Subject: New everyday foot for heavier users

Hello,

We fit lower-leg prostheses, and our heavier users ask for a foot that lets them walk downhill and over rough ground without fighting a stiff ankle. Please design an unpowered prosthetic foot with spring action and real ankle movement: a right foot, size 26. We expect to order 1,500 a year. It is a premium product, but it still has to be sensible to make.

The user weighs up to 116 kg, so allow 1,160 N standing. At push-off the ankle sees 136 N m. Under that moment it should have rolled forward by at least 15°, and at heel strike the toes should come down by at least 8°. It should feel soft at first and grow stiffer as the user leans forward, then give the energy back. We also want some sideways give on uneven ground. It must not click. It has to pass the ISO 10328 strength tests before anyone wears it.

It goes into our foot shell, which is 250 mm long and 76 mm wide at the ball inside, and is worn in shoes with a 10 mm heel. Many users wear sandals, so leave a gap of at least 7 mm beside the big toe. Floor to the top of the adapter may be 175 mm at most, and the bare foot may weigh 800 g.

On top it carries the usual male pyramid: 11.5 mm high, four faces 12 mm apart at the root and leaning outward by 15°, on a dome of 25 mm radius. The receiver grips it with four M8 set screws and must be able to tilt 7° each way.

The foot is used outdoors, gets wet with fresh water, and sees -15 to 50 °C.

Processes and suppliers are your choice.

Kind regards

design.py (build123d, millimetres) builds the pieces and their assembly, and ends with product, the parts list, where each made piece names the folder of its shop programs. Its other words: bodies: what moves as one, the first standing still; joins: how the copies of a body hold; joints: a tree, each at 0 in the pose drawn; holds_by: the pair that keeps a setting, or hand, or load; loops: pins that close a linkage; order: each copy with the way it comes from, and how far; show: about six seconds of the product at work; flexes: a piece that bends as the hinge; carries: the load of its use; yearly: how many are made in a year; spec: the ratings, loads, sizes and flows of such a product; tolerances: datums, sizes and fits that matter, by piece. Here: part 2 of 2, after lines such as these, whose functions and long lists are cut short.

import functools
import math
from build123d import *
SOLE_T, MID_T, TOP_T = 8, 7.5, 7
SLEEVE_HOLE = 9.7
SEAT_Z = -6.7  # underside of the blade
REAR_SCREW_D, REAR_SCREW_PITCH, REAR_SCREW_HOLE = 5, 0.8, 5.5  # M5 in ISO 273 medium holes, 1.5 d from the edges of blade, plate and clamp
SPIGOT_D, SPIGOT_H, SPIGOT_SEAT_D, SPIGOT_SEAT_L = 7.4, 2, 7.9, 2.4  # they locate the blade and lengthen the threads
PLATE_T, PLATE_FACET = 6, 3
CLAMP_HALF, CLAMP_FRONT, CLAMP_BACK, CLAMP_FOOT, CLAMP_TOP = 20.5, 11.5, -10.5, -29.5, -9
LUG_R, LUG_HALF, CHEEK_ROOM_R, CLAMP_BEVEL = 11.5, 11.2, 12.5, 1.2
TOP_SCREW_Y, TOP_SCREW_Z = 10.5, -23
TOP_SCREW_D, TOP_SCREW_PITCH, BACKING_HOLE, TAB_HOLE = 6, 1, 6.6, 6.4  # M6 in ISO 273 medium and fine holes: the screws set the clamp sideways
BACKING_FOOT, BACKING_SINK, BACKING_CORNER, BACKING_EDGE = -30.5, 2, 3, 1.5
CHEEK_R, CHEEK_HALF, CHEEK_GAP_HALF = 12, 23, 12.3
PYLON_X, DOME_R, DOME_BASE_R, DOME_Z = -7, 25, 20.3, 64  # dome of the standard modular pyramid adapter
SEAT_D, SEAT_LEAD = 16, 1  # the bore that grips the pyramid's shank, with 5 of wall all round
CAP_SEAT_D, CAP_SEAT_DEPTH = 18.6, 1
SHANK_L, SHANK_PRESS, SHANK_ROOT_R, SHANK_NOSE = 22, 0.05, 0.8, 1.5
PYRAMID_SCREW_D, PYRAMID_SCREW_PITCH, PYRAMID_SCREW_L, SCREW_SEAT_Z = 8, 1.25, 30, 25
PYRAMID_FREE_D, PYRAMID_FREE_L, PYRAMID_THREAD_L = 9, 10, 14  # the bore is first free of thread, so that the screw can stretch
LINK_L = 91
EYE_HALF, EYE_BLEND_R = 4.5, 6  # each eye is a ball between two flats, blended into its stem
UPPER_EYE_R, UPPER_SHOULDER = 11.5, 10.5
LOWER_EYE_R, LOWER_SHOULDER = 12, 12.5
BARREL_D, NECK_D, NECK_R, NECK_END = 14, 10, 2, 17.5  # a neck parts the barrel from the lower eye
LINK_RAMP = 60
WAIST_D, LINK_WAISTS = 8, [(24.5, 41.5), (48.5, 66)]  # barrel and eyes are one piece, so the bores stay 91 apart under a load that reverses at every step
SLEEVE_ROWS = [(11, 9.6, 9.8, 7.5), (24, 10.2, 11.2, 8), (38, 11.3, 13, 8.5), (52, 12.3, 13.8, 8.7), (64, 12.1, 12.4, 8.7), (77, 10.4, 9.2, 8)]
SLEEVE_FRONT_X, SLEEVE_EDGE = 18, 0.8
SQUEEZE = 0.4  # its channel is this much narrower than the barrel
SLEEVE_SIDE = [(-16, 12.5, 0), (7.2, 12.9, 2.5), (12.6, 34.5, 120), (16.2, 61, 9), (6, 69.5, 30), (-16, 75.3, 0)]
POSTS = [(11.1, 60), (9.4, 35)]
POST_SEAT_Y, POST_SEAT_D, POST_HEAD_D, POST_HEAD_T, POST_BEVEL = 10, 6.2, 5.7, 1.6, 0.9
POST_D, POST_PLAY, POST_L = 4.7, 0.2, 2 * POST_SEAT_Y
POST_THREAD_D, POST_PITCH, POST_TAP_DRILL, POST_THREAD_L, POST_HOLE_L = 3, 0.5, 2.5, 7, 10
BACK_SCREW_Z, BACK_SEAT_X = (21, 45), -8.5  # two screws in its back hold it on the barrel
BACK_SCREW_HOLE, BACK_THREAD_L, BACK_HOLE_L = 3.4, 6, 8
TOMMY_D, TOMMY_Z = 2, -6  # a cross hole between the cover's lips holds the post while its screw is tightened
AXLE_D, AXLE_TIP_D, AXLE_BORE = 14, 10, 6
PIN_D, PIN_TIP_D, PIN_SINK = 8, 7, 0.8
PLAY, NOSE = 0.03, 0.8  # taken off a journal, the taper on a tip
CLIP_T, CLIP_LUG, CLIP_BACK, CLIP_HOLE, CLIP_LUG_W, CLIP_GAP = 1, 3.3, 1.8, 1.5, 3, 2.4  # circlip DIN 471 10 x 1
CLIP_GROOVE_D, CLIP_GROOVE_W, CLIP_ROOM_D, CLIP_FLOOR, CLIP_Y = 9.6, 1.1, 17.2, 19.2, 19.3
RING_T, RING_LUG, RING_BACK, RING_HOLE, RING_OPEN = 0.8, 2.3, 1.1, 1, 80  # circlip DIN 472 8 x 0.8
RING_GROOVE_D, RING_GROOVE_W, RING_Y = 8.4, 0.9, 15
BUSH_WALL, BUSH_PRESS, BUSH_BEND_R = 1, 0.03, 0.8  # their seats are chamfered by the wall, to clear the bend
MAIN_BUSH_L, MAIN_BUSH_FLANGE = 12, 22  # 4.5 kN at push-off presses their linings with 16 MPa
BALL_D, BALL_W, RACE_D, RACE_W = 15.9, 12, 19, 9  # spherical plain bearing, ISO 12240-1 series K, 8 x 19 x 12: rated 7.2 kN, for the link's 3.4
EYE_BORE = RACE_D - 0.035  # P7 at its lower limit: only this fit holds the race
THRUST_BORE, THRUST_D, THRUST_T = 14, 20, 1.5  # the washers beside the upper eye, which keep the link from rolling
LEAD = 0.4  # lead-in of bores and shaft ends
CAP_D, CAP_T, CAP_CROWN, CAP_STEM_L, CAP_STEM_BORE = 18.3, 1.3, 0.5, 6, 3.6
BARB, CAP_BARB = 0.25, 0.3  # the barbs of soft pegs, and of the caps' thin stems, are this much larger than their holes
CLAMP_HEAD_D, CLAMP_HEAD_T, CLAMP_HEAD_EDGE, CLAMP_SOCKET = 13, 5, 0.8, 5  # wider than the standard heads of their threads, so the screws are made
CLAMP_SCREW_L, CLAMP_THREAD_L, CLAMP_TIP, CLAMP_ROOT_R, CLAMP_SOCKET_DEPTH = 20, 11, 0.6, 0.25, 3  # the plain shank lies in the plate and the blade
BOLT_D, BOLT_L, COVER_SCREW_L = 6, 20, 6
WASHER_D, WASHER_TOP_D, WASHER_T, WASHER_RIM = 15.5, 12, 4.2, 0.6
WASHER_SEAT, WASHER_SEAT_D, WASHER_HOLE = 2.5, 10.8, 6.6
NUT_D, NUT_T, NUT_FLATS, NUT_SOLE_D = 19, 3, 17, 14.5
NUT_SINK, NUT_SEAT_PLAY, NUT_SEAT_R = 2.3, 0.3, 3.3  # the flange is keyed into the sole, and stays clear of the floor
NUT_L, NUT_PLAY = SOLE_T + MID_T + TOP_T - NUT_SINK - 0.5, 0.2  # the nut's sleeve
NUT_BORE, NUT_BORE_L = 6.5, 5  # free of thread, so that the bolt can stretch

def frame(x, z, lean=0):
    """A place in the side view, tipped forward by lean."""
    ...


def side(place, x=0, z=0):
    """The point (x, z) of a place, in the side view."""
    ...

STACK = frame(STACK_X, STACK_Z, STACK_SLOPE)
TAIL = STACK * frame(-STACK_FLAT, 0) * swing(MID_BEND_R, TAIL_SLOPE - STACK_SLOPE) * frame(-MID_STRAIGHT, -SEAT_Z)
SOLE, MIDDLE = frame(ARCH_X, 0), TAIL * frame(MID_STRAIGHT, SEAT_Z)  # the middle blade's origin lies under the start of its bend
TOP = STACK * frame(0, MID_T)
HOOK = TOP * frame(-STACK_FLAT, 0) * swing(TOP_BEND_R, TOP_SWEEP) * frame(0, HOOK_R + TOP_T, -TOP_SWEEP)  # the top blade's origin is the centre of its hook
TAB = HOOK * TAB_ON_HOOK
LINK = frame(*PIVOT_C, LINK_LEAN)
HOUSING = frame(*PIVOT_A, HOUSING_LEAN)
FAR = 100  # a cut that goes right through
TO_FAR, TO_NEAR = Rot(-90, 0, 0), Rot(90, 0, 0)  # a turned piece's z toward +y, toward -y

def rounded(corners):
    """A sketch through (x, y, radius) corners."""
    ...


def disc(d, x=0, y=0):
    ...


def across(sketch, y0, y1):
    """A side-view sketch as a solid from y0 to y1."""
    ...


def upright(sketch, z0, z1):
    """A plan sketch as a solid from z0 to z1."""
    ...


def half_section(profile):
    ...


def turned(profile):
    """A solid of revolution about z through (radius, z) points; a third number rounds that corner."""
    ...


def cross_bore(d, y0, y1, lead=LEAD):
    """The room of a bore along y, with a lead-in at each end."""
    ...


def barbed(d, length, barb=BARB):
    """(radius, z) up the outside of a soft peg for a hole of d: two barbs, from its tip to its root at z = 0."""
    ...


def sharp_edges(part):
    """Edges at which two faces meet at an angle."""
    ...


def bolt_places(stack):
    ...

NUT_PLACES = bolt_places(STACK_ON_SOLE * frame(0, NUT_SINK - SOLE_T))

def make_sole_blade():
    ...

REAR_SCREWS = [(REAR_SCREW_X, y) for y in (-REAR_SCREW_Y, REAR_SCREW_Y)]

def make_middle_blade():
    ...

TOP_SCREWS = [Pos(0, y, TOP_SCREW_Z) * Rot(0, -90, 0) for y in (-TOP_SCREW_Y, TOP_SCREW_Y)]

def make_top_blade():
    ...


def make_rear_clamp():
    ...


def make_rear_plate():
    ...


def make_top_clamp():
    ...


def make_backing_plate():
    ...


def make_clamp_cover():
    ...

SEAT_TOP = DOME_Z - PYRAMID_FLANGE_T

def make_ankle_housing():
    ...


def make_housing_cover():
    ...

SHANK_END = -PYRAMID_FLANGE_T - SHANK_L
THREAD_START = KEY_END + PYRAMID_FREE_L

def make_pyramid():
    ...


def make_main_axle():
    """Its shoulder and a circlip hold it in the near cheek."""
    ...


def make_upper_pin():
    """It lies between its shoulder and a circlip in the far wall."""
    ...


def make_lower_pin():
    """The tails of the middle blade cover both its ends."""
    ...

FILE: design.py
def make_axle_circlip():
    inner, hole_x = CLIP_GROOVE_D / 2, (CLIP_GAP + CLIP_LUG_W) / 2
    with BuildPart() as ring:
        with BuildSketch() as flat:
            with Locations((0, 0.2 * CLIP_BACK)):
                Circle(inner + 0.8 * CLIP_BACK)
            with Locations((-hole_x, -0.6 * inner), (hole_x, -0.6 * inner)):
                Rectangle(CLIP_LUG_W, inner + CLIP_LUG, align=(Align.CENTER, Align.MAX))
            Circle(inner + CLIP_LUG, mode=Mode.INTERSECT)
            Circle(inner, mode=Mode.SUBTRACT)
            Rectangle(CLIP_GAP, inner + 2 * CLIP_LUG, align=(Align.CENTER, Align.MAX), mode=Mode.SUBTRACT)
            fillet(flat.vertices(), 0.15 * CLIP_BACK)
            down = math.sqrt((inner + CLIP_LUG - CLIP_HOLE)**2 - hole_x**2)
            with Locations((-hole_x, -down), (hole_x, -down)):
                Circle(CLIP_HOLE / 2, mode=Mode.SUBTRACT)
        extrude(amount=CLIP_T)
    return ring.part


def make_pin_circlip():
    outer = RING_GROOVE_D / 2
    lugs = PolarLocations(outer - RING_LUG / 2 - 0.1, 2, -90 - RING_OPEN / 2, RING_OPEN, endpoint=True)
    with BuildPart() as ring:
        with BuildSketch():
            Circle(outer)
            with Locations((0, -0.2 * RING_BACK)):
                Circle(outer - 0.8 * RING_BACK, mode=Mode.SUBTRACT)
            Polygon((0, 0), *[2 * lug.position for lug in lugs], align=None, mode=Mode.SUBTRACT)
            with lugs:
                Circle(RING_LUG / 2)
                Circle(RING_HOLE / 2, mode=Mode.SUBTRACT)
        extrude(amount=RING_T)
    return ring.part


def make_main_bush():
    bore, outer, end = AXLE_D / 2, (AXLE_D + BUSH_PRESS) / 2 + BUSH_WALL, BUSH_WALL - MAIN_BUSH_L
    return turned([(bore, end), (outer - 0.2, end), (outer, end + 0.6), (outer, 0, BUSH_BEND_R),
                   (MAIN_BUSH_FLANGE / 2, 0), (MAIN_BUSH_FLANGE / 2, BUSH_WALL), (bore, BUSH_WALL, BUSH_BEND_R + BUSH_WALL)])


def make_thrust_washer():
    return turned([(THRUST_BORE / 2, 0), (THRUST_D / 2, 0), (THRUST_D / 2, THRUST_T), (THRUST_BORE / 2, THRUST_T)])


def make_bearing_ball():
    with BuildPart() as ball:
        Sphere(BALL_D / 2)
        Box(FAR, FAR, BALL_W, mode=Mode.INTERSECT)
        Hole(PIN_D / 2)
    return ball.part


def make_bearing_race():
    with BuildPart() as race:
        Cylinder(RACE_D / 2, RACE_W)
        chamfer(race.edges().filter_by(GeomType.CIRCLE), LEAD)
        Sphere((BALL_D + PLAY) / 2, mode=Mode.SUBTRACT)
    return race.part


def make_pivot_cap():
    r = CAP_D / 2
    with BuildPart() as cap:
        with BuildSketch(Plane.XZ):
            with BuildLine():
                Polyline((0, CAP_T + CAP_CROWN), (0, 0), (CAP_STEM_BORE / 2, 0), (CAP_STEM_BORE / 2 + 0.1, -CAP_STEM_L),
                         *barbed(AXLE_BORE, CAP_STEM_L, CAP_BARB), (r, 0), (r - 0.05, CAP_T))
                TangentArc((0, CAP_T + CAP_CROWN), (r - 0.05, CAP_T), tangent=(1, 0))
            make_face()
        revolve(axis=Axis.Z)
    return cap.part


# ================================================================ link
# each eye: its place, with z toward the barrel; its radius, that of the stem that it blends into, and where its flats end
EYES = [(frame(0, 0), LOWER_EYE_R, NECK_D / 2, LOWER_SHOULDER), (frame(0, LINK_L, 180), UPPER_EYE_R, BARREL_D / 2, UPPER_SHOULDER)]
BACK_SCREWS = [frame(0, z, -90) for z in BACK_SCREW_Z]


def barrel_profile():
    """The corners between the two eyes: the neck, then both waists."""
    barrel, neck, waist, slope = BARREL_D / 2, NECK_D / 2, WAIST_D / 2, math.tan(math.radians(LINK_RAMP))
    run = (barrel - waist) / slope
    waists = [point for z0, z1 in LINK_WAISTS for point in ((barrel, z0, LEAD), (waist, z0 + run, NECK_R), (waist, z1 - run, NECK_R), (barrel, z1, LEAD))]
    return [(neck, NECK_END - (barrel - neck) / slope, NECK_R), (barrel, NECK_END, LEAD), *waists]


def link_section():
    with BuildSketch() as sketch:
        add(half_section([(0, 0), (NECK_D / 2, 0), *barrel_profile(), (BARREL_D / 2, LINK_L), (0, LINK_L)]))
        for place, radius, stem, _ in EYES:
            add(disc(2 * radius, *side(place)))
            fillet(sketch.vertices().sort_by_distance((stem, side(place, 0, math.sqrt(radius**2 - stem**2))[1], 0))[0], EYE_BLEND_R)
        split(bisect_by=Plane.YZ)
    return sketch.sketch


@functools.cache
def make_link():
    """A pull of 3.6 kN gives 72 MPa in its waists and about 400 at the worst place of each eye."""
    r, thread, bore = BARREL_D / 2, POST_THREAD_D / 2, POST_TAP_DRILL / 2
    with BuildPart() as link:
        with BuildSketch(Plane.XZ):
            add(link_section())
        revolve(axis=Axis.Z)
        for place, radius, _, shoulder in EYES:
            flat = rounded([(-FAR, -radius - 1, 0), (FAR, -radius - 1, 0), (FAR, shoulder, 0), (-FAR, shoulder, 0)])
            add([place * across(flat, way * EYE_HALF, way * FAR) for way in (-1, 1)], mode=Mode.SUBTRACT)
            add(place * cross_bore(EYE_BORE, -EYE_HALF, EYE_HALF), mode=Mode.SUBTRACT)
        with Locations(*BACK_SCREWS):
            add(turned([(0, r + 1), (thread, r + 1), (thread, r - BACK_THREAD_L), (bore, r - BACK_THREAD_L), (bore, r - BACK_HOLE_L), (0, r - BACK_HOLE_L - 0.6 * bore)]), mode=Mode.SUBTRACT)
    return link.part


def sleeve_section(z, back, half, lip):
    """Round behind, and closing toward the open front."""
    flank = [(-back * math.cos(math.radians(a)), half * math.sin(math.radians(a))) for a in (25, 50, 75)] + [(SLEEVE_FRONT_X * f, half - (half - lip) * f**2) for f in (0.2, 0.6, 1)]
    skin = Edge.make_spline([Vector(x, y, z) for x, y in [(x, -y) for x, y in flank[::-1]] + [(-back, 0)] + flank])
    return Wire([skin, Edge.make_line(skin @ 1, skin @ 0)])


@functools.cache
def sleeve_outside():
    with BuildPart() as outside:
        add(Solid.make_loft([sleeve_section(*row) for row in SLEEVE_ROWS]))
        add(across(rounded(SLEEVE_SIDE), -FAR, FAR), mode=Mode.INTERSECT)
        fillet(sharp_edges(outside.part), SLEEVE_EDGE)
    return outside.part


def channel(d):
    """Room for the barrel, which goes in from the front."""
    r, run = d / 2, SLEEVE_FRONT_X + 5
    with BuildSketch() as sketch:
        with BuildLine():
            back = CenterArc((0, 0), r, 90, 180)
            Polyline(back @ 1, (run, -r - 0.25), (run, r + 0.25), back @ 0)
        make_face()
    return sketch.sketch


def sleeve_room():
    return upright(channel(BARREL_D - SQUEEZE), 0, FAR)


def back_holes(reach=16):
    """Each hole with the seat of its screw's head."""
    r, seat, depth = BACK_SCREW_HOLE / 2, POST_SEAT_D / 2, -BACK_SEAT_X
    return [place * turned([(0, depth - 3), (r, depth - 3), (r, depth), (seat, depth), (seat + 0.3, depth + 5), (seat + 0.5, reach), (0, reach)]) for place in BACK_SCREWS]


def post_holes():
    """Each hole with the seats of both heads."""
    r, seat = POST_D / 2, POST_SEAT_D / 2
    half = [(r, POST_SEAT_Y), (seat, POST_SEAT_Y), (seat + 0.3, POST_SEAT_Y + 5), (0, POST_SEAT_Y + 5)]
    return [frame(x, z) * Rot(90, 0, 0) * turned(half + [(radius, -y) for radius, y in half[::-1]]) for x, z in POSTS]


@functools.cache
def make_link_cover():
    with BuildPart() as cover:
        add(sleeve_outside())
        add(sleeve_room(), mode=Mode.SUBTRACT)
        add(post_holes() + back_holes(), mode=Mode.SUBTRACT)
    return cover.part


def make_cover_post():
    r, head, bore = (POST_D - POST_PLAY) / 2, POST_HEAD_D / 2, POST_TAP_DRILL / 2
    with BuildPart() as post:
        add(turned([(0, POST_HEAD_T), (head - POST_BEVEL, POST_HEAD_T), (head, POST_HEAD_T - POST_BEVEL), (head, 0), (r, 0), (r, -POST_L), (POST_THREAD_D / 2, -POST_L),
                    (POST_THREAD_D / 2, POST_THREAD_L - POST_L), (bore, POST_THREAD_L - POST_L), (bore, POST_HOLE_L - POST_L), (0, POST_HOLE_L - POST_L + 0.6 * bore)]))
        with Locations(frame(0, TOMMY_Z, 90)):
            Cylinder(TOMMY_D / 2, FAR, mode=Mode.SUBTRACT)
    return post.part


# ================================================================ fasteners
def make_cone_washer():
    return turned([(WASHER_HOLE / 2, 0), (WASHER_D / 2, 0), (WASHER_D / 2, WASHER_RIM), (WASHER_TOP_D / 2, WASHER_T), (WASHER_SEAT_D / 2, WASHER_T),
                   (WASHER_SEAT_D / 2, WASHER_SEAT), (WASHER_HOLE / 2, WASHER_SEAT)])


def make_sleeve_nut():
    """The sleeve passes through all three blades and backs up their friction."""
    r, thread, free = (SLEEVE_HOLE - NUT_PLAY) / 2, BOLT_D / 2, NUT_L - NUT_BORE_L
    with BuildPart() as nut:
        add(turned([(thread, -NUT_T), (NUT_SOLE_D / 2, -NUT_T), (NUT_D / 2, -NUT_SINK), (NUT_D / 2, 0), (r, 0), (r, NUT_L - LEAD), (r - LEAD, NUT_L),
                    (NUT_BORE / 2, NUT_L), (NUT_BORE / 2, free), (thread, free - 0.1)]))
        Box(FAR, NUT_FLATS, FAR, mode=Mode.INTERSECT)
    return nut.part


def socket(screw_top, flats, depth):
    with BuildPart() as hollow:
        with BuildSketch(Plane.XY.offset(screw_top)):
            RegularPolygon(flats / 2, 6, major_radius=False)
        extrude(amount=-depth)
    return hollow.part


def lobed_socket(screw_top, points, roots, depth):
    """ISO 10664, across its points and its roots."""
    waves = [Vector(((points + roots) + (points - roots) * math.cos(k * math.pi / 2)) / 4, 0).rotate(Axis.Z, 15 * k) for k in range(1, 26)]
    with BuildPart() as hollow:
        with BuildSketch(Plane.XY.offset(screw_top)):
            with BuildLine():
                for k in range(0, 24, 2):
                    ThreePointArc(*waves[k:k + 3])
            make_face()
        extrude(amount=-depth)
    return hollow.part


def button_screw(d, length, head_d, head_t, points, roots):
    """ISO 7380, with a six-lobed socket."""
    with BuildPart() as screw:
        with BuildSketch(Plane.XZ):
            with BuildLine():
                Polyline((0.28 * head_d, head_t), (0, head_t), (0, -length), (0.4 * d, -length), (d / 2, 0.1 * d - length), (d / 2, 0), (head_d / 2, 0), (head_d / 2, 0.15 * head_t))
                RadiusArc((head_d / 2, 0.15 * head_t), (0.28 * head_d, head_t), -0.6 * head_d)
            make_face()
        revolve(axis=Axis.Z)
        add(lobed_socket(head_t, points, roots, 0.6 * head_t), mode=Mode.SUBTRACT)
    return screw.part


def make_forefoot_bolt():
    return button_screw(BOLT_D, BOLT_L, 10.5, 3.3, 5.6, 4.05)


def make_cover_screw():
    return button_screw(POST_THREAD_D, COVER_SCREW_L, 5.7, 1.65, 2.8, 2.05)


def cap_screw(d, length, head_d, head_t, flats, depth):
    r = d / 2
    with BuildPart() as screw:
        add(turned([(0, -length), (r - 0.6, -length), (r, 0.6 - length), (r, 0), (head_d / 2, 0), (head_d / 2, head_t, 0.8), (0, head_t)]))
        add(socket(head_t, flats, depth), mode=Mode.SUBTRACT)
    return screw.part


def clamp_screw_head(d):
    """From the root of the shank to the middle of the top."""
    return [(d / 2, 0, CLAMP_ROOT_R), (CLAMP_HEAD_D / 2, 0, CLAMP_ROOT_R), (CLAMP_HEAD_D / 2, CLAMP_HEAD_T, CLAMP_HEAD_EDGE), (0, CLAMP_HEAD_T)]


def wide_head_screw(d):
    r = d / 2
    with BuildPart() as screw:
        add(turned([(0, -CLAMP_SCREW_L), (r - CLAMP_TIP, -CLAMP_SCREW_L), (r, CLAMP_TIP - CLAMP_SCREW_L), *clamp_screw_head(d)]))
        add(socket(CLAMP_HEAD_T, CLAMP_SOCKET, CLAMP_SOCKET_DEPTH), mode=Mode.SUBTRACT)
    return screw.part


def make_clamp_screw():
    """For the top clamp. Tightened to 11 N m with thread lock, it clamps with 10 kN of the 16 that it bears; push-off prises it with 6 at most."""
    return wide_head_screw(TOP_SCREW_D)


def make_rear_clamp_screw():
    """Tightened to 6.5 N m with thread lock, it clamps with 7 kN of the 11 that it bears; heel strike prises it with 2, and push-off presses the clamp onto the blade."""
    return wide_head_screw(REAR_SCREW_D)


def make_pyramid_screw():
    """ISO 4762."""
    return cap_screw(PYRAMID_SCREW_D, PYRAMID_SCREW_L, 13, 8, 6, 4.4)


UPPER = LINK * frame(0, LINK_L)

if __name__ == "__main__":
    main_bush, thrust_washer, cap, clamp_screw = make_main_bush(), make_thrust_washer(), make_pivot_cap(), make_clamp_screw()
    race, ball, rear_screw = make_bearing_race(), make_bearing_ball(), make_rear_clamp_screw()
    washer, nut, bolt, post, cover_screw = make_cone_washer(), make_sleeve_nut(), make_forefoot_bolt(), make_cover_post(), make_cover_screw()
    faces = ((-1, TO_NEAR), (1, TO_FAR))

    assembly = Compound(children=[
        SOLE * make_sole_blade(),  # Sole blade-1
        MIDDLE * make_middle_blade(),  # Middle blade-1
        HOOK * make_top_blade(),  # Top blade-1
        *[SOLE * place * nut for place in NUT_PLACES],  # Sleeve nut
        *[place * Pos(0, 0, TOP_T) * washer for place in bolt_places(TOP)],  # Cone washer
        *[place * Pos(0, 0, TOP_T + WASHER_SEAT) * bolt for place in bolt_places(TOP)],  # Forefoot bolt, thread lock
        TAIL * make_rear_clamp(),  # Rear clamp-1
        TAIL * Pos(0, 0, SEAT_Z + MID_T) * make_rear_plate(),  # Rear plate-1
        TAB * make_top_clamp(),  # Top clamp-1
        TAB * frame(-TOP_T / 2, TOP_SCREW_Z, -90) * make_backing_plate(),  # Backing plate-1
        TAB * frame(CLAMP_FRONT, 0, 90) * make_clamp_cover(),  # Clamp cover-1
        *[TAIL * Pos(x, y, SEAT_Z + MID_T + PLATE_T) * rear_screw for x, y in REAR_SCREWS],  # Rear clamp screw, thread lock
        *[TAB * place * Pos(0, 0, -CLAMP_BACK - BACKING_SINK) * clamp_screw for place in TOP_SCREWS],  # Clamp screw, thread lock
        *[TAB * Pos(0, way * LUG_HALF, 0) * turn * main_bush for way, turn in faces],  # Main bush
        HOUSING * make_ankle_housing(),  # Ankle housing-1
        HOUSING * make_housing_cover(),  # Housing cover-1
        HOUSING * frame(PYLON_X, DOME_Z) * make_pyramid(),  # Pyramid-1
        HOUSING * frame(PYLON_X, SCREW_SEAT_Z, 180) * make_pyramid_screw(),  # Pyramid screw, thread lock-1
        HOUSING * TO_NEAR * make_main_axle(),  # Main axle-1
        HOUSING * TO_NEAR * Pos(0, 0, CLIP_Y) * make_axle_circlip(),  # Axle circlip-1
        *[HOUSING * Pos(0, way * (CHEEK_HALF - CAP_SEAT_DEPTH), 0) * turn * cap for way, turn in faces],  # Pivot cap
        UPPER * TO_NEAR * make_upper_pin(),  # Upper pin-1
        UPPER * TO_FAR * Pos(0, 0, RING_Y) * make_pin_circlip(),  # Pin circlip-1
        LINK * make_link(),  # Link-1
        *[UPPER * Pos(0, way * EYE_HALF, 0) * turn * thrust_washer for way, turn in faces],  # Thrust washer
        *[place * TO_FAR * race for place in (LINK, UPPER)],  # Link bearing race
        *[place * TO_FAR * ball for place in (TAIL, UPPER)],  # Link bearing ball
        TAIL * TO_NEAR * make_lower_pin(),  # Lower pin-1
        LINK * make_link_cover(),  # Link cover-1
        *[LINK * Pos(x, -POST_SEAT_Y, z) * TO_NEAR * post for x, z in POSTS],  # Cover post
        *[LINK * Pos(x, POST_SEAT_Y, z) * TO_FAR * cover_screw for x, z in POSTS],  # Cover screw, thread lock
        *[LINK * place * Pos(0, 0, -BACK_SEAT_X) * cover_screw for place in BACK_SCREWS],  # Cover screw, thread lock
    ])


def at(place, x=0, y=0, z=0):
    return [round(v, 3) for v in (place * Pos(x, y, z)).position]


def copies(name, *numbers):
    return [f"{name}-{n}" for n in numbers]


def way(place, x=0, y=0, z=0):
    return [round(a - b, 3) for a, b in zip(at(place, x, y, z), at(place))]


def thread(male, d, pitch, start, end):
    return {"male": male, "d": d, "pitch": pitch, "from": list(start), "to": list(end)}


def made(folder, material, finish, *threads):
    return {"folder": folder, "material": material, "finish": finish, **({"threads": list(threads)} if threads else {})}


def put(names, place, x=0, y=0, z=0, travel=40):
    return {"put": names, "from": way(place, x, y, z), "travel": travel}


BLADE = "carbon fibre epoxy laminate"  # laid up from prepreg to each blade's ply book
ALLOY = "aluminium 7075-T6"  # cut with the plate's thickness along the pivots: round the pressed pins it is then stressed only where it resists stress corrosion
OVERAGED = "aluminium 7075-T7351"  # the pyramid's seat stretches the housing across the plate as well, where only this temper resists it
TITANIUM = "titanium grade 5"  # Ti-6Al-4V, annealed: it yields at 830 MPa, like the tempered steel, at 57% of its mass, and doesn't corrode against wet carbon
WORKED_AS = {BLADE: "bakelite", OVERAGED: ALLOY, TITANIUM: "titanium grade 2"}
STAINLESS, HARD, SOFT = "stainless steel 303", "stainless steel 420", "TPU"
BLADE_GREY, ANODISED, COVER_GREY, BRIGHT, BRIGHT_TITANIUM = "#3b3d40 plastic", "black anodised", "#27292c plastic", "stainless steel", "bright titanium"
BUSH = {"material": "stainless steel 316 strip with sintered bronze and PTFE lining", "finish": BRIGHT}
CIRCLIP = {"material": "stainless spring steel 301", "finish": BRIGHT, "flexible": True}
BEARING = {"bought": "spherical plain bearing 8 x 19 x 12, ISO 12240-1 series K, woven PTFE lining, 7.2 kN dynamic", "material": HARD, "finish": BRIGHT}
CLAMP_THREAD = (0, 0, CLAMP_THREAD_L - CLAMP_SCREW_L), (0, 0, -CLAMP_SCREW_L)
Y = [0, 1, 0]
PLANTAR, DORSAL, UPHILL = 10, 17, 20  # 27 degrees of ankle motion on the level, 30 uphill
MID_FLEX_X = 90
USER_KG, ANKLE_NM = 116, 136

product = {
    "name": "Prosthetic foot with three spring blades and a pivoting ankle",
    "yearly": 1500,
    "pieces": {
        "Sole blade": made("sole_blade", BLADE, BLADE_GREY),
        "Middle blade": made("middle_blade", BLADE, BLADE_GREY),
        "Top blade": made("top_blade", BLADE, BLADE_GREY),
        "Sleeve nut": made("sleeve_nut", TITANIUM, BRIGHT_TITANIUM, thread(False, BOLT_D, 1, (0, 0, NUT_L - NUT_BORE_L), (0, 0, -NUT_T))),
        "Cone washer": made("cone_washer", STAINLESS, BRIGHT),
        "Forefoot bolt, thread lock": {"bought": "button head screw ISO 7380 M6x20, Torx T30, A4-80", "material": "stainless steel 316", "finish": BRIGHT, "grams": 5.7,  # 8 N m, 7 kN
                                       "threads": [thread(True, BOLT_D, 1, (0, 0, 0), (0, 0, -BOLT_L))]},
        "Rear clamp": made("rear_clamp", ALLOY, ANODISED),
        "Rear plate": made("rear_plate", ALLOY, ANODISED),
        "Top clamp": made("top_clamp", ALLOY, ANODISED),
        "Backing plate": made("backing_plate", ALLOY, ANODISED),
        "Clamp cover": made("clamp_cover", SOFT, COVER_GREY),
        "Clamp screw, thread lock": made("clamp_screw", TITANIUM, BRIGHT_TITANIUM, thread(True, TOP_SCREW_D, TOP_SCREW_PITCH, *CLAMP_THREAD)),
        "Rear clamp screw, thread lock": made("rear_clamp_screw", TITANIUM, BRIGHT_TITANIUM, thread(True, REAR_SCREW_D, REAR_SCREW_PITCH, *CLAMP_THREAD)),
        "Main bush": {"bought": "flanged composite bush 14 x 16 x 12, flange 22, stainless backed", "grams": 5.58, **BUSH},
        "Ankle housing": made("ankle_housing", OVERAGED, ANODISED),
        "Housing cover": made("housing_cover", SOFT, COVER_GREY),
        "Pyramid": made("pyramid", TITANIUM, BRIGHT_TITANIUM, thread(False, PYRAMID_SCREW_D, PYRAMID_SCREW_PITCH, (0, 0, THREAD_START), (0, 0, THREAD_START + PYRAMID_THREAD_L))),
        "Pyramid screw, thread lock": {"bought": f"ISO4762 M{PYRAMID_SCREW_D}x{PYRAMID_SCREW_L}", "material": "stainless steel 316, A4-80", "finish": BRIGHT},
        "Main axle": made("main_axle", HARD, BRIGHT),
        "Axle circlip": {"bought": "shaft circlip DIN 471 10 x 1, groove 9.6 x 1.1, stainless", "grams": 0.43, **CIRCLIP},
        "Pivot cap": made("pivot_cap", SOFT, COVER_GREY),
        "Upper pin": made("upper_pin", HARD, BRIGHT),
        "Pin circlip": {"bought": "bore circlip DIN 472 8 x 0.8, groove 8.4 x 0.9, stainless", "grams": 0.14, **CIRCLIP},
        "Link": made("link", TITANIUM, BRIGHT_TITANIUM, *[thread(False, POST_THREAD_D, POST_PITCH, (-BARREL_D / 2, 0, z), (BACK_THREAD_L - BARREL_D / 2, 0, z)) for z in BACK_SCREW_Z]),
        "Thrust washer": {"bought": "thrust washer 14 x 20 x 1.5, plastic", "material": "acetal (POM)", "finish": "black plastic", "grams": 0.34},
        "Link bearing race": {**BEARING, "grams": 7},
        "Link bearing ball": {**BEARING, "grams": 10},
        "Lower pin": made("lower_pin", HARD, BRIGHT),
        "Link cover": made("link_cover", SOFT, COVER_GREY),
        "Cover post": made("cover_post", STAINLESS, BRIGHT, thread(False, POST_THREAD_D, POST_PITCH, (0, 0, -POST_L), (0, 0, POST_THREAD_L - POST_L))),
        "Cover screw, thread lock": {"bought": "button head screw ISO 7380 M3x6, Torx T10, A4", "material": "stainless steel 316", "finish": BRIGHT, "grams": 0.5,
                                     "threads": [thread(True, POST_THREAD_D, POST_PITCH, (0, 0, 0), (0, 0, -COVER_SCREW_L))]},
    },
    "tolerances": {  # the pyramid's shank is 0.032 to 0.061 tight in its H7 bore, with 60 to 115 MPa on its seat, which stays shut at 136 N m
        "Ankle housing": {"general": "ISO 2768-mK", "features": [{"at": [PYLON_X + SEAT_D / 2, 0, SEAT_TOP - SHANK_L / 2], "size": "H7", "ra": 0.8}]},
        "Pyramid": {"general": "ISO 2768-mK", "features": [{"at": [(SEAT_D + SHANK_PRESS) / 2, 0, SHANK_END + SHANK_L / 2], "size": [0, 0.011], "ra": 0.4}]},
    },
    "bodies": {
        "forefoot": ["Sole blade-1", "Top blade-1", "Top clamp-1", "Backing plate-1", "Clamp cover-1", *copies("Main bush", 1, 2), *copies("Clamp screw, thread lock", 1, 2)],
        "rear clamp": ["Middle blade-1", "Rear clamp-1", "Rear plate-1", "Lower pin-1", "Link bearing ball-1", *copies("Rear clamp screw, thread lock", 1, 2)],
        "housing": ["Ankle housing-1", "Housing cover-1", "Pyramid-1", "Pyramid screw, thread lock-1", "Main axle-1", "Axle circlip-1", "Upper pin-1", "Pin circlip-1",
                    "Link bearing ball-2", *copies("Pivot cap", 1, 2)],
        "link": ["Link-1", "Link cover-1", *copies("Link bearing race", 1, 2), *copies("Thrust washer", 1, 2), *copies("Cover post", 1, 2),
                 *copies("Cover screw, thread lock", 1, 2, 3, 4)],
    },
    "joins": [
        *[[bush, "Top clamp-1", "press"] for bush in copies("Main bush", 1, 2)],
        *[[race, "Link-1", "press"] for race in copies("Link bearing race", 1, 2)],
        *[[cap, "Main axle-1", "press"] for cap in copies("Pivot cap", 1, 2)],
        ["Link bearing ball-1", "Lower pin-1", "press"],
        ["Link bearing ball-2", "Upper pin-1", "press"],
        ["Pyramid-1", "Ankle housing-1", "press"],
        ["Main axle-1", "Ankle housing-1", "press"],
        ["Axle circlip-1", "Main axle-1", "snap"],
        ["Upper pin-1", "Ankle housing-1", "press"],
        ["Pin circlip-1", "Ankle housing-1", "snap"],
        ["Lower pin-1", "Rear clamp-1", "press"],
        ["Housing cover-1", "Ankle housing-1", "press"],
        ["Clamp cover-1", "Top clamp-1", "press"],
        ["Link cover-1", "Link-1", "clamp"],
    ],
    # No axis is driven, and there are no cables or boards: the user's weight rocks the ankle, the link bends the middle blade, and the blade springs back.
    "joints": [
        {"name": "middle blade", "type": "hinge", "on": "forefoot", "moves": "rear clamp", "at": at(TAIL, MID_FLEX_X, 0, SEAT_Z + MID_T / 2), "axis": Y, "range": [-6, 10.5], "flexes": "Middle blade-1"},
        {"name": "ankle", "type": "hinge", "on": "forefoot", "moves": "housing", "at": at(HOUSING), "axis": Y, "range": [-PLANTAR, UPHILL], "holds_by": "load"},
        {"name": "upper pivot", "type": "hinge", "on": "housing", "moves": "link", "at": at(UPPER), "axis": Y, "range": [-12, 8]},
    ],
    "loops": [{"between": ["link", "rear clamp"], "type": "ball", "at": at(TAIL), "axis": Y}],
    # The axle and both pins are pressed in with a forked shim in the side play, which carries the far wall, so that no fork is left pinched.
    "order": [
        put(["Sole blade-1"], STACK, z=1),
        put(copies("Sleeve nut", 1, 2), STACK, z=-1),
        {"group": "link", "steps": [
            put(["Link-1"], LINK, z=1),
            put(["Link bearing race-1", "Link bearing ball-1"], LINK, y=-1),
            put(["Link bearing race-2", "Link bearing ball-2"], LINK, y=-1)]},
        {"group": "middle", "steps": [
            put(["Rear clamp-1"], TAIL, z=1),
            put(["@link"], TAIL, z=1),
            put(["Lower pin-1"], TAIL, y=1),
            {"put": ["Middle blade-1"], "path": [way(TAIL, z=SPIGOT_H + 0.5), way(TAIL, x=40)]},
            put(["Rear plate-1"], TAIL, x=1),
            put(copies("Rear clamp screw, thread lock", 1, 2), TAIL, z=1)]},
        put(["@middle"], STACK, z=1),
        {"group": "top", "steps": [
            put(["Top clamp-1"], TAB, z=1),
            put(["Main bush-1"], TAB, y=-1),
            put(["Main bush-2"], TAB, y=1),
            put(["Clamp cover-1"], TAB, x=1),
            put(["Top blade-1"], TAB, z=-1),
            put(["Backing plate-1"], TAB, x=-1),
            put(copies("Clamp screw, thread lock", 1, 2), TAB, x=-1)]},
        put(["@top"], STACK, z=1),
        {"group": "ankle", "steps": [
            put(["Ankle housing-1"], HOUSING, z=1),
            put(["Pyramid-1"], HOUSING, z=1),
            put(["Pyramid screw, thread lock-1"], HOUSING, z=-1, travel=80),
            put(["Housing cover-1"], HOUSING, x=1, travel=60)]},
        put(["Thrust washer-1"], LINK, y=-1),
        put(["Thrust washer-2"], LINK, y=1),
        put(["@ankle"], HOUSING, z=1),
        put(["Main axle-1"], HOUSING, y=1, travel=50),
        put(["Axle circlip-1"], HOUSING, y=-1),
        put(["Upper pin-1"], HOUSING, y=1),
        put(["Pin circlip-1"], HOUSING, y=1),
        # The stack is bolted only now: on their sleeves the blades can swing 0.9 and 0.6 to each side, and so line up with the closed loop, which the clamps may set off by 0.45.
        put(copies("Cone washer", 1, 2), STACK, z=1),
        put(copies("Forefoot bolt, thread lock", 1, 2), STACK, z=1),
        put(["Pivot cap-1"], HOUSING, y=-1),
        put(["Pivot cap-2"], HOUSING, y=1),
        put(["Link cover-1"], LINK, x=-1),
        put(copies("Cover screw, thread lock", 3, 4), LINK, x=-1),
        put(copies("Cover post", 1, 2), LINK, y=-1),
        put(copies("Cover screw, thread lock", 1, 2), LINK, y=1),
    ],
    "show": [
        {"move": {"ankle": -PLANTAR}, "seconds": 1},
        {"move": {"ankle": 0}, "seconds": 0.8},
        {"move": {"ankle": DORSAL}, "seconds": 1.4},
        {"move": {"ankle": 0}, "seconds": 0.6},
        {"move": {"ankle": -PLANTAR}, "seconds": 0.6},
        {"move": {"ankle": UPHILL}, "seconds": 1.2},
        {"move": {"ankle": 0}, "seconds": 0.4},
    ],
    "carries": [{"on": ["Pyramid-1"], "newtons": 10 * USER_KG}],
    "spec": {"grams": 720,
             "use": "outdoor, wet", "celsius": [-15, 50], "loads": [{"joint": "ankle", "newton_metres": ANKLE_NM}]},
}
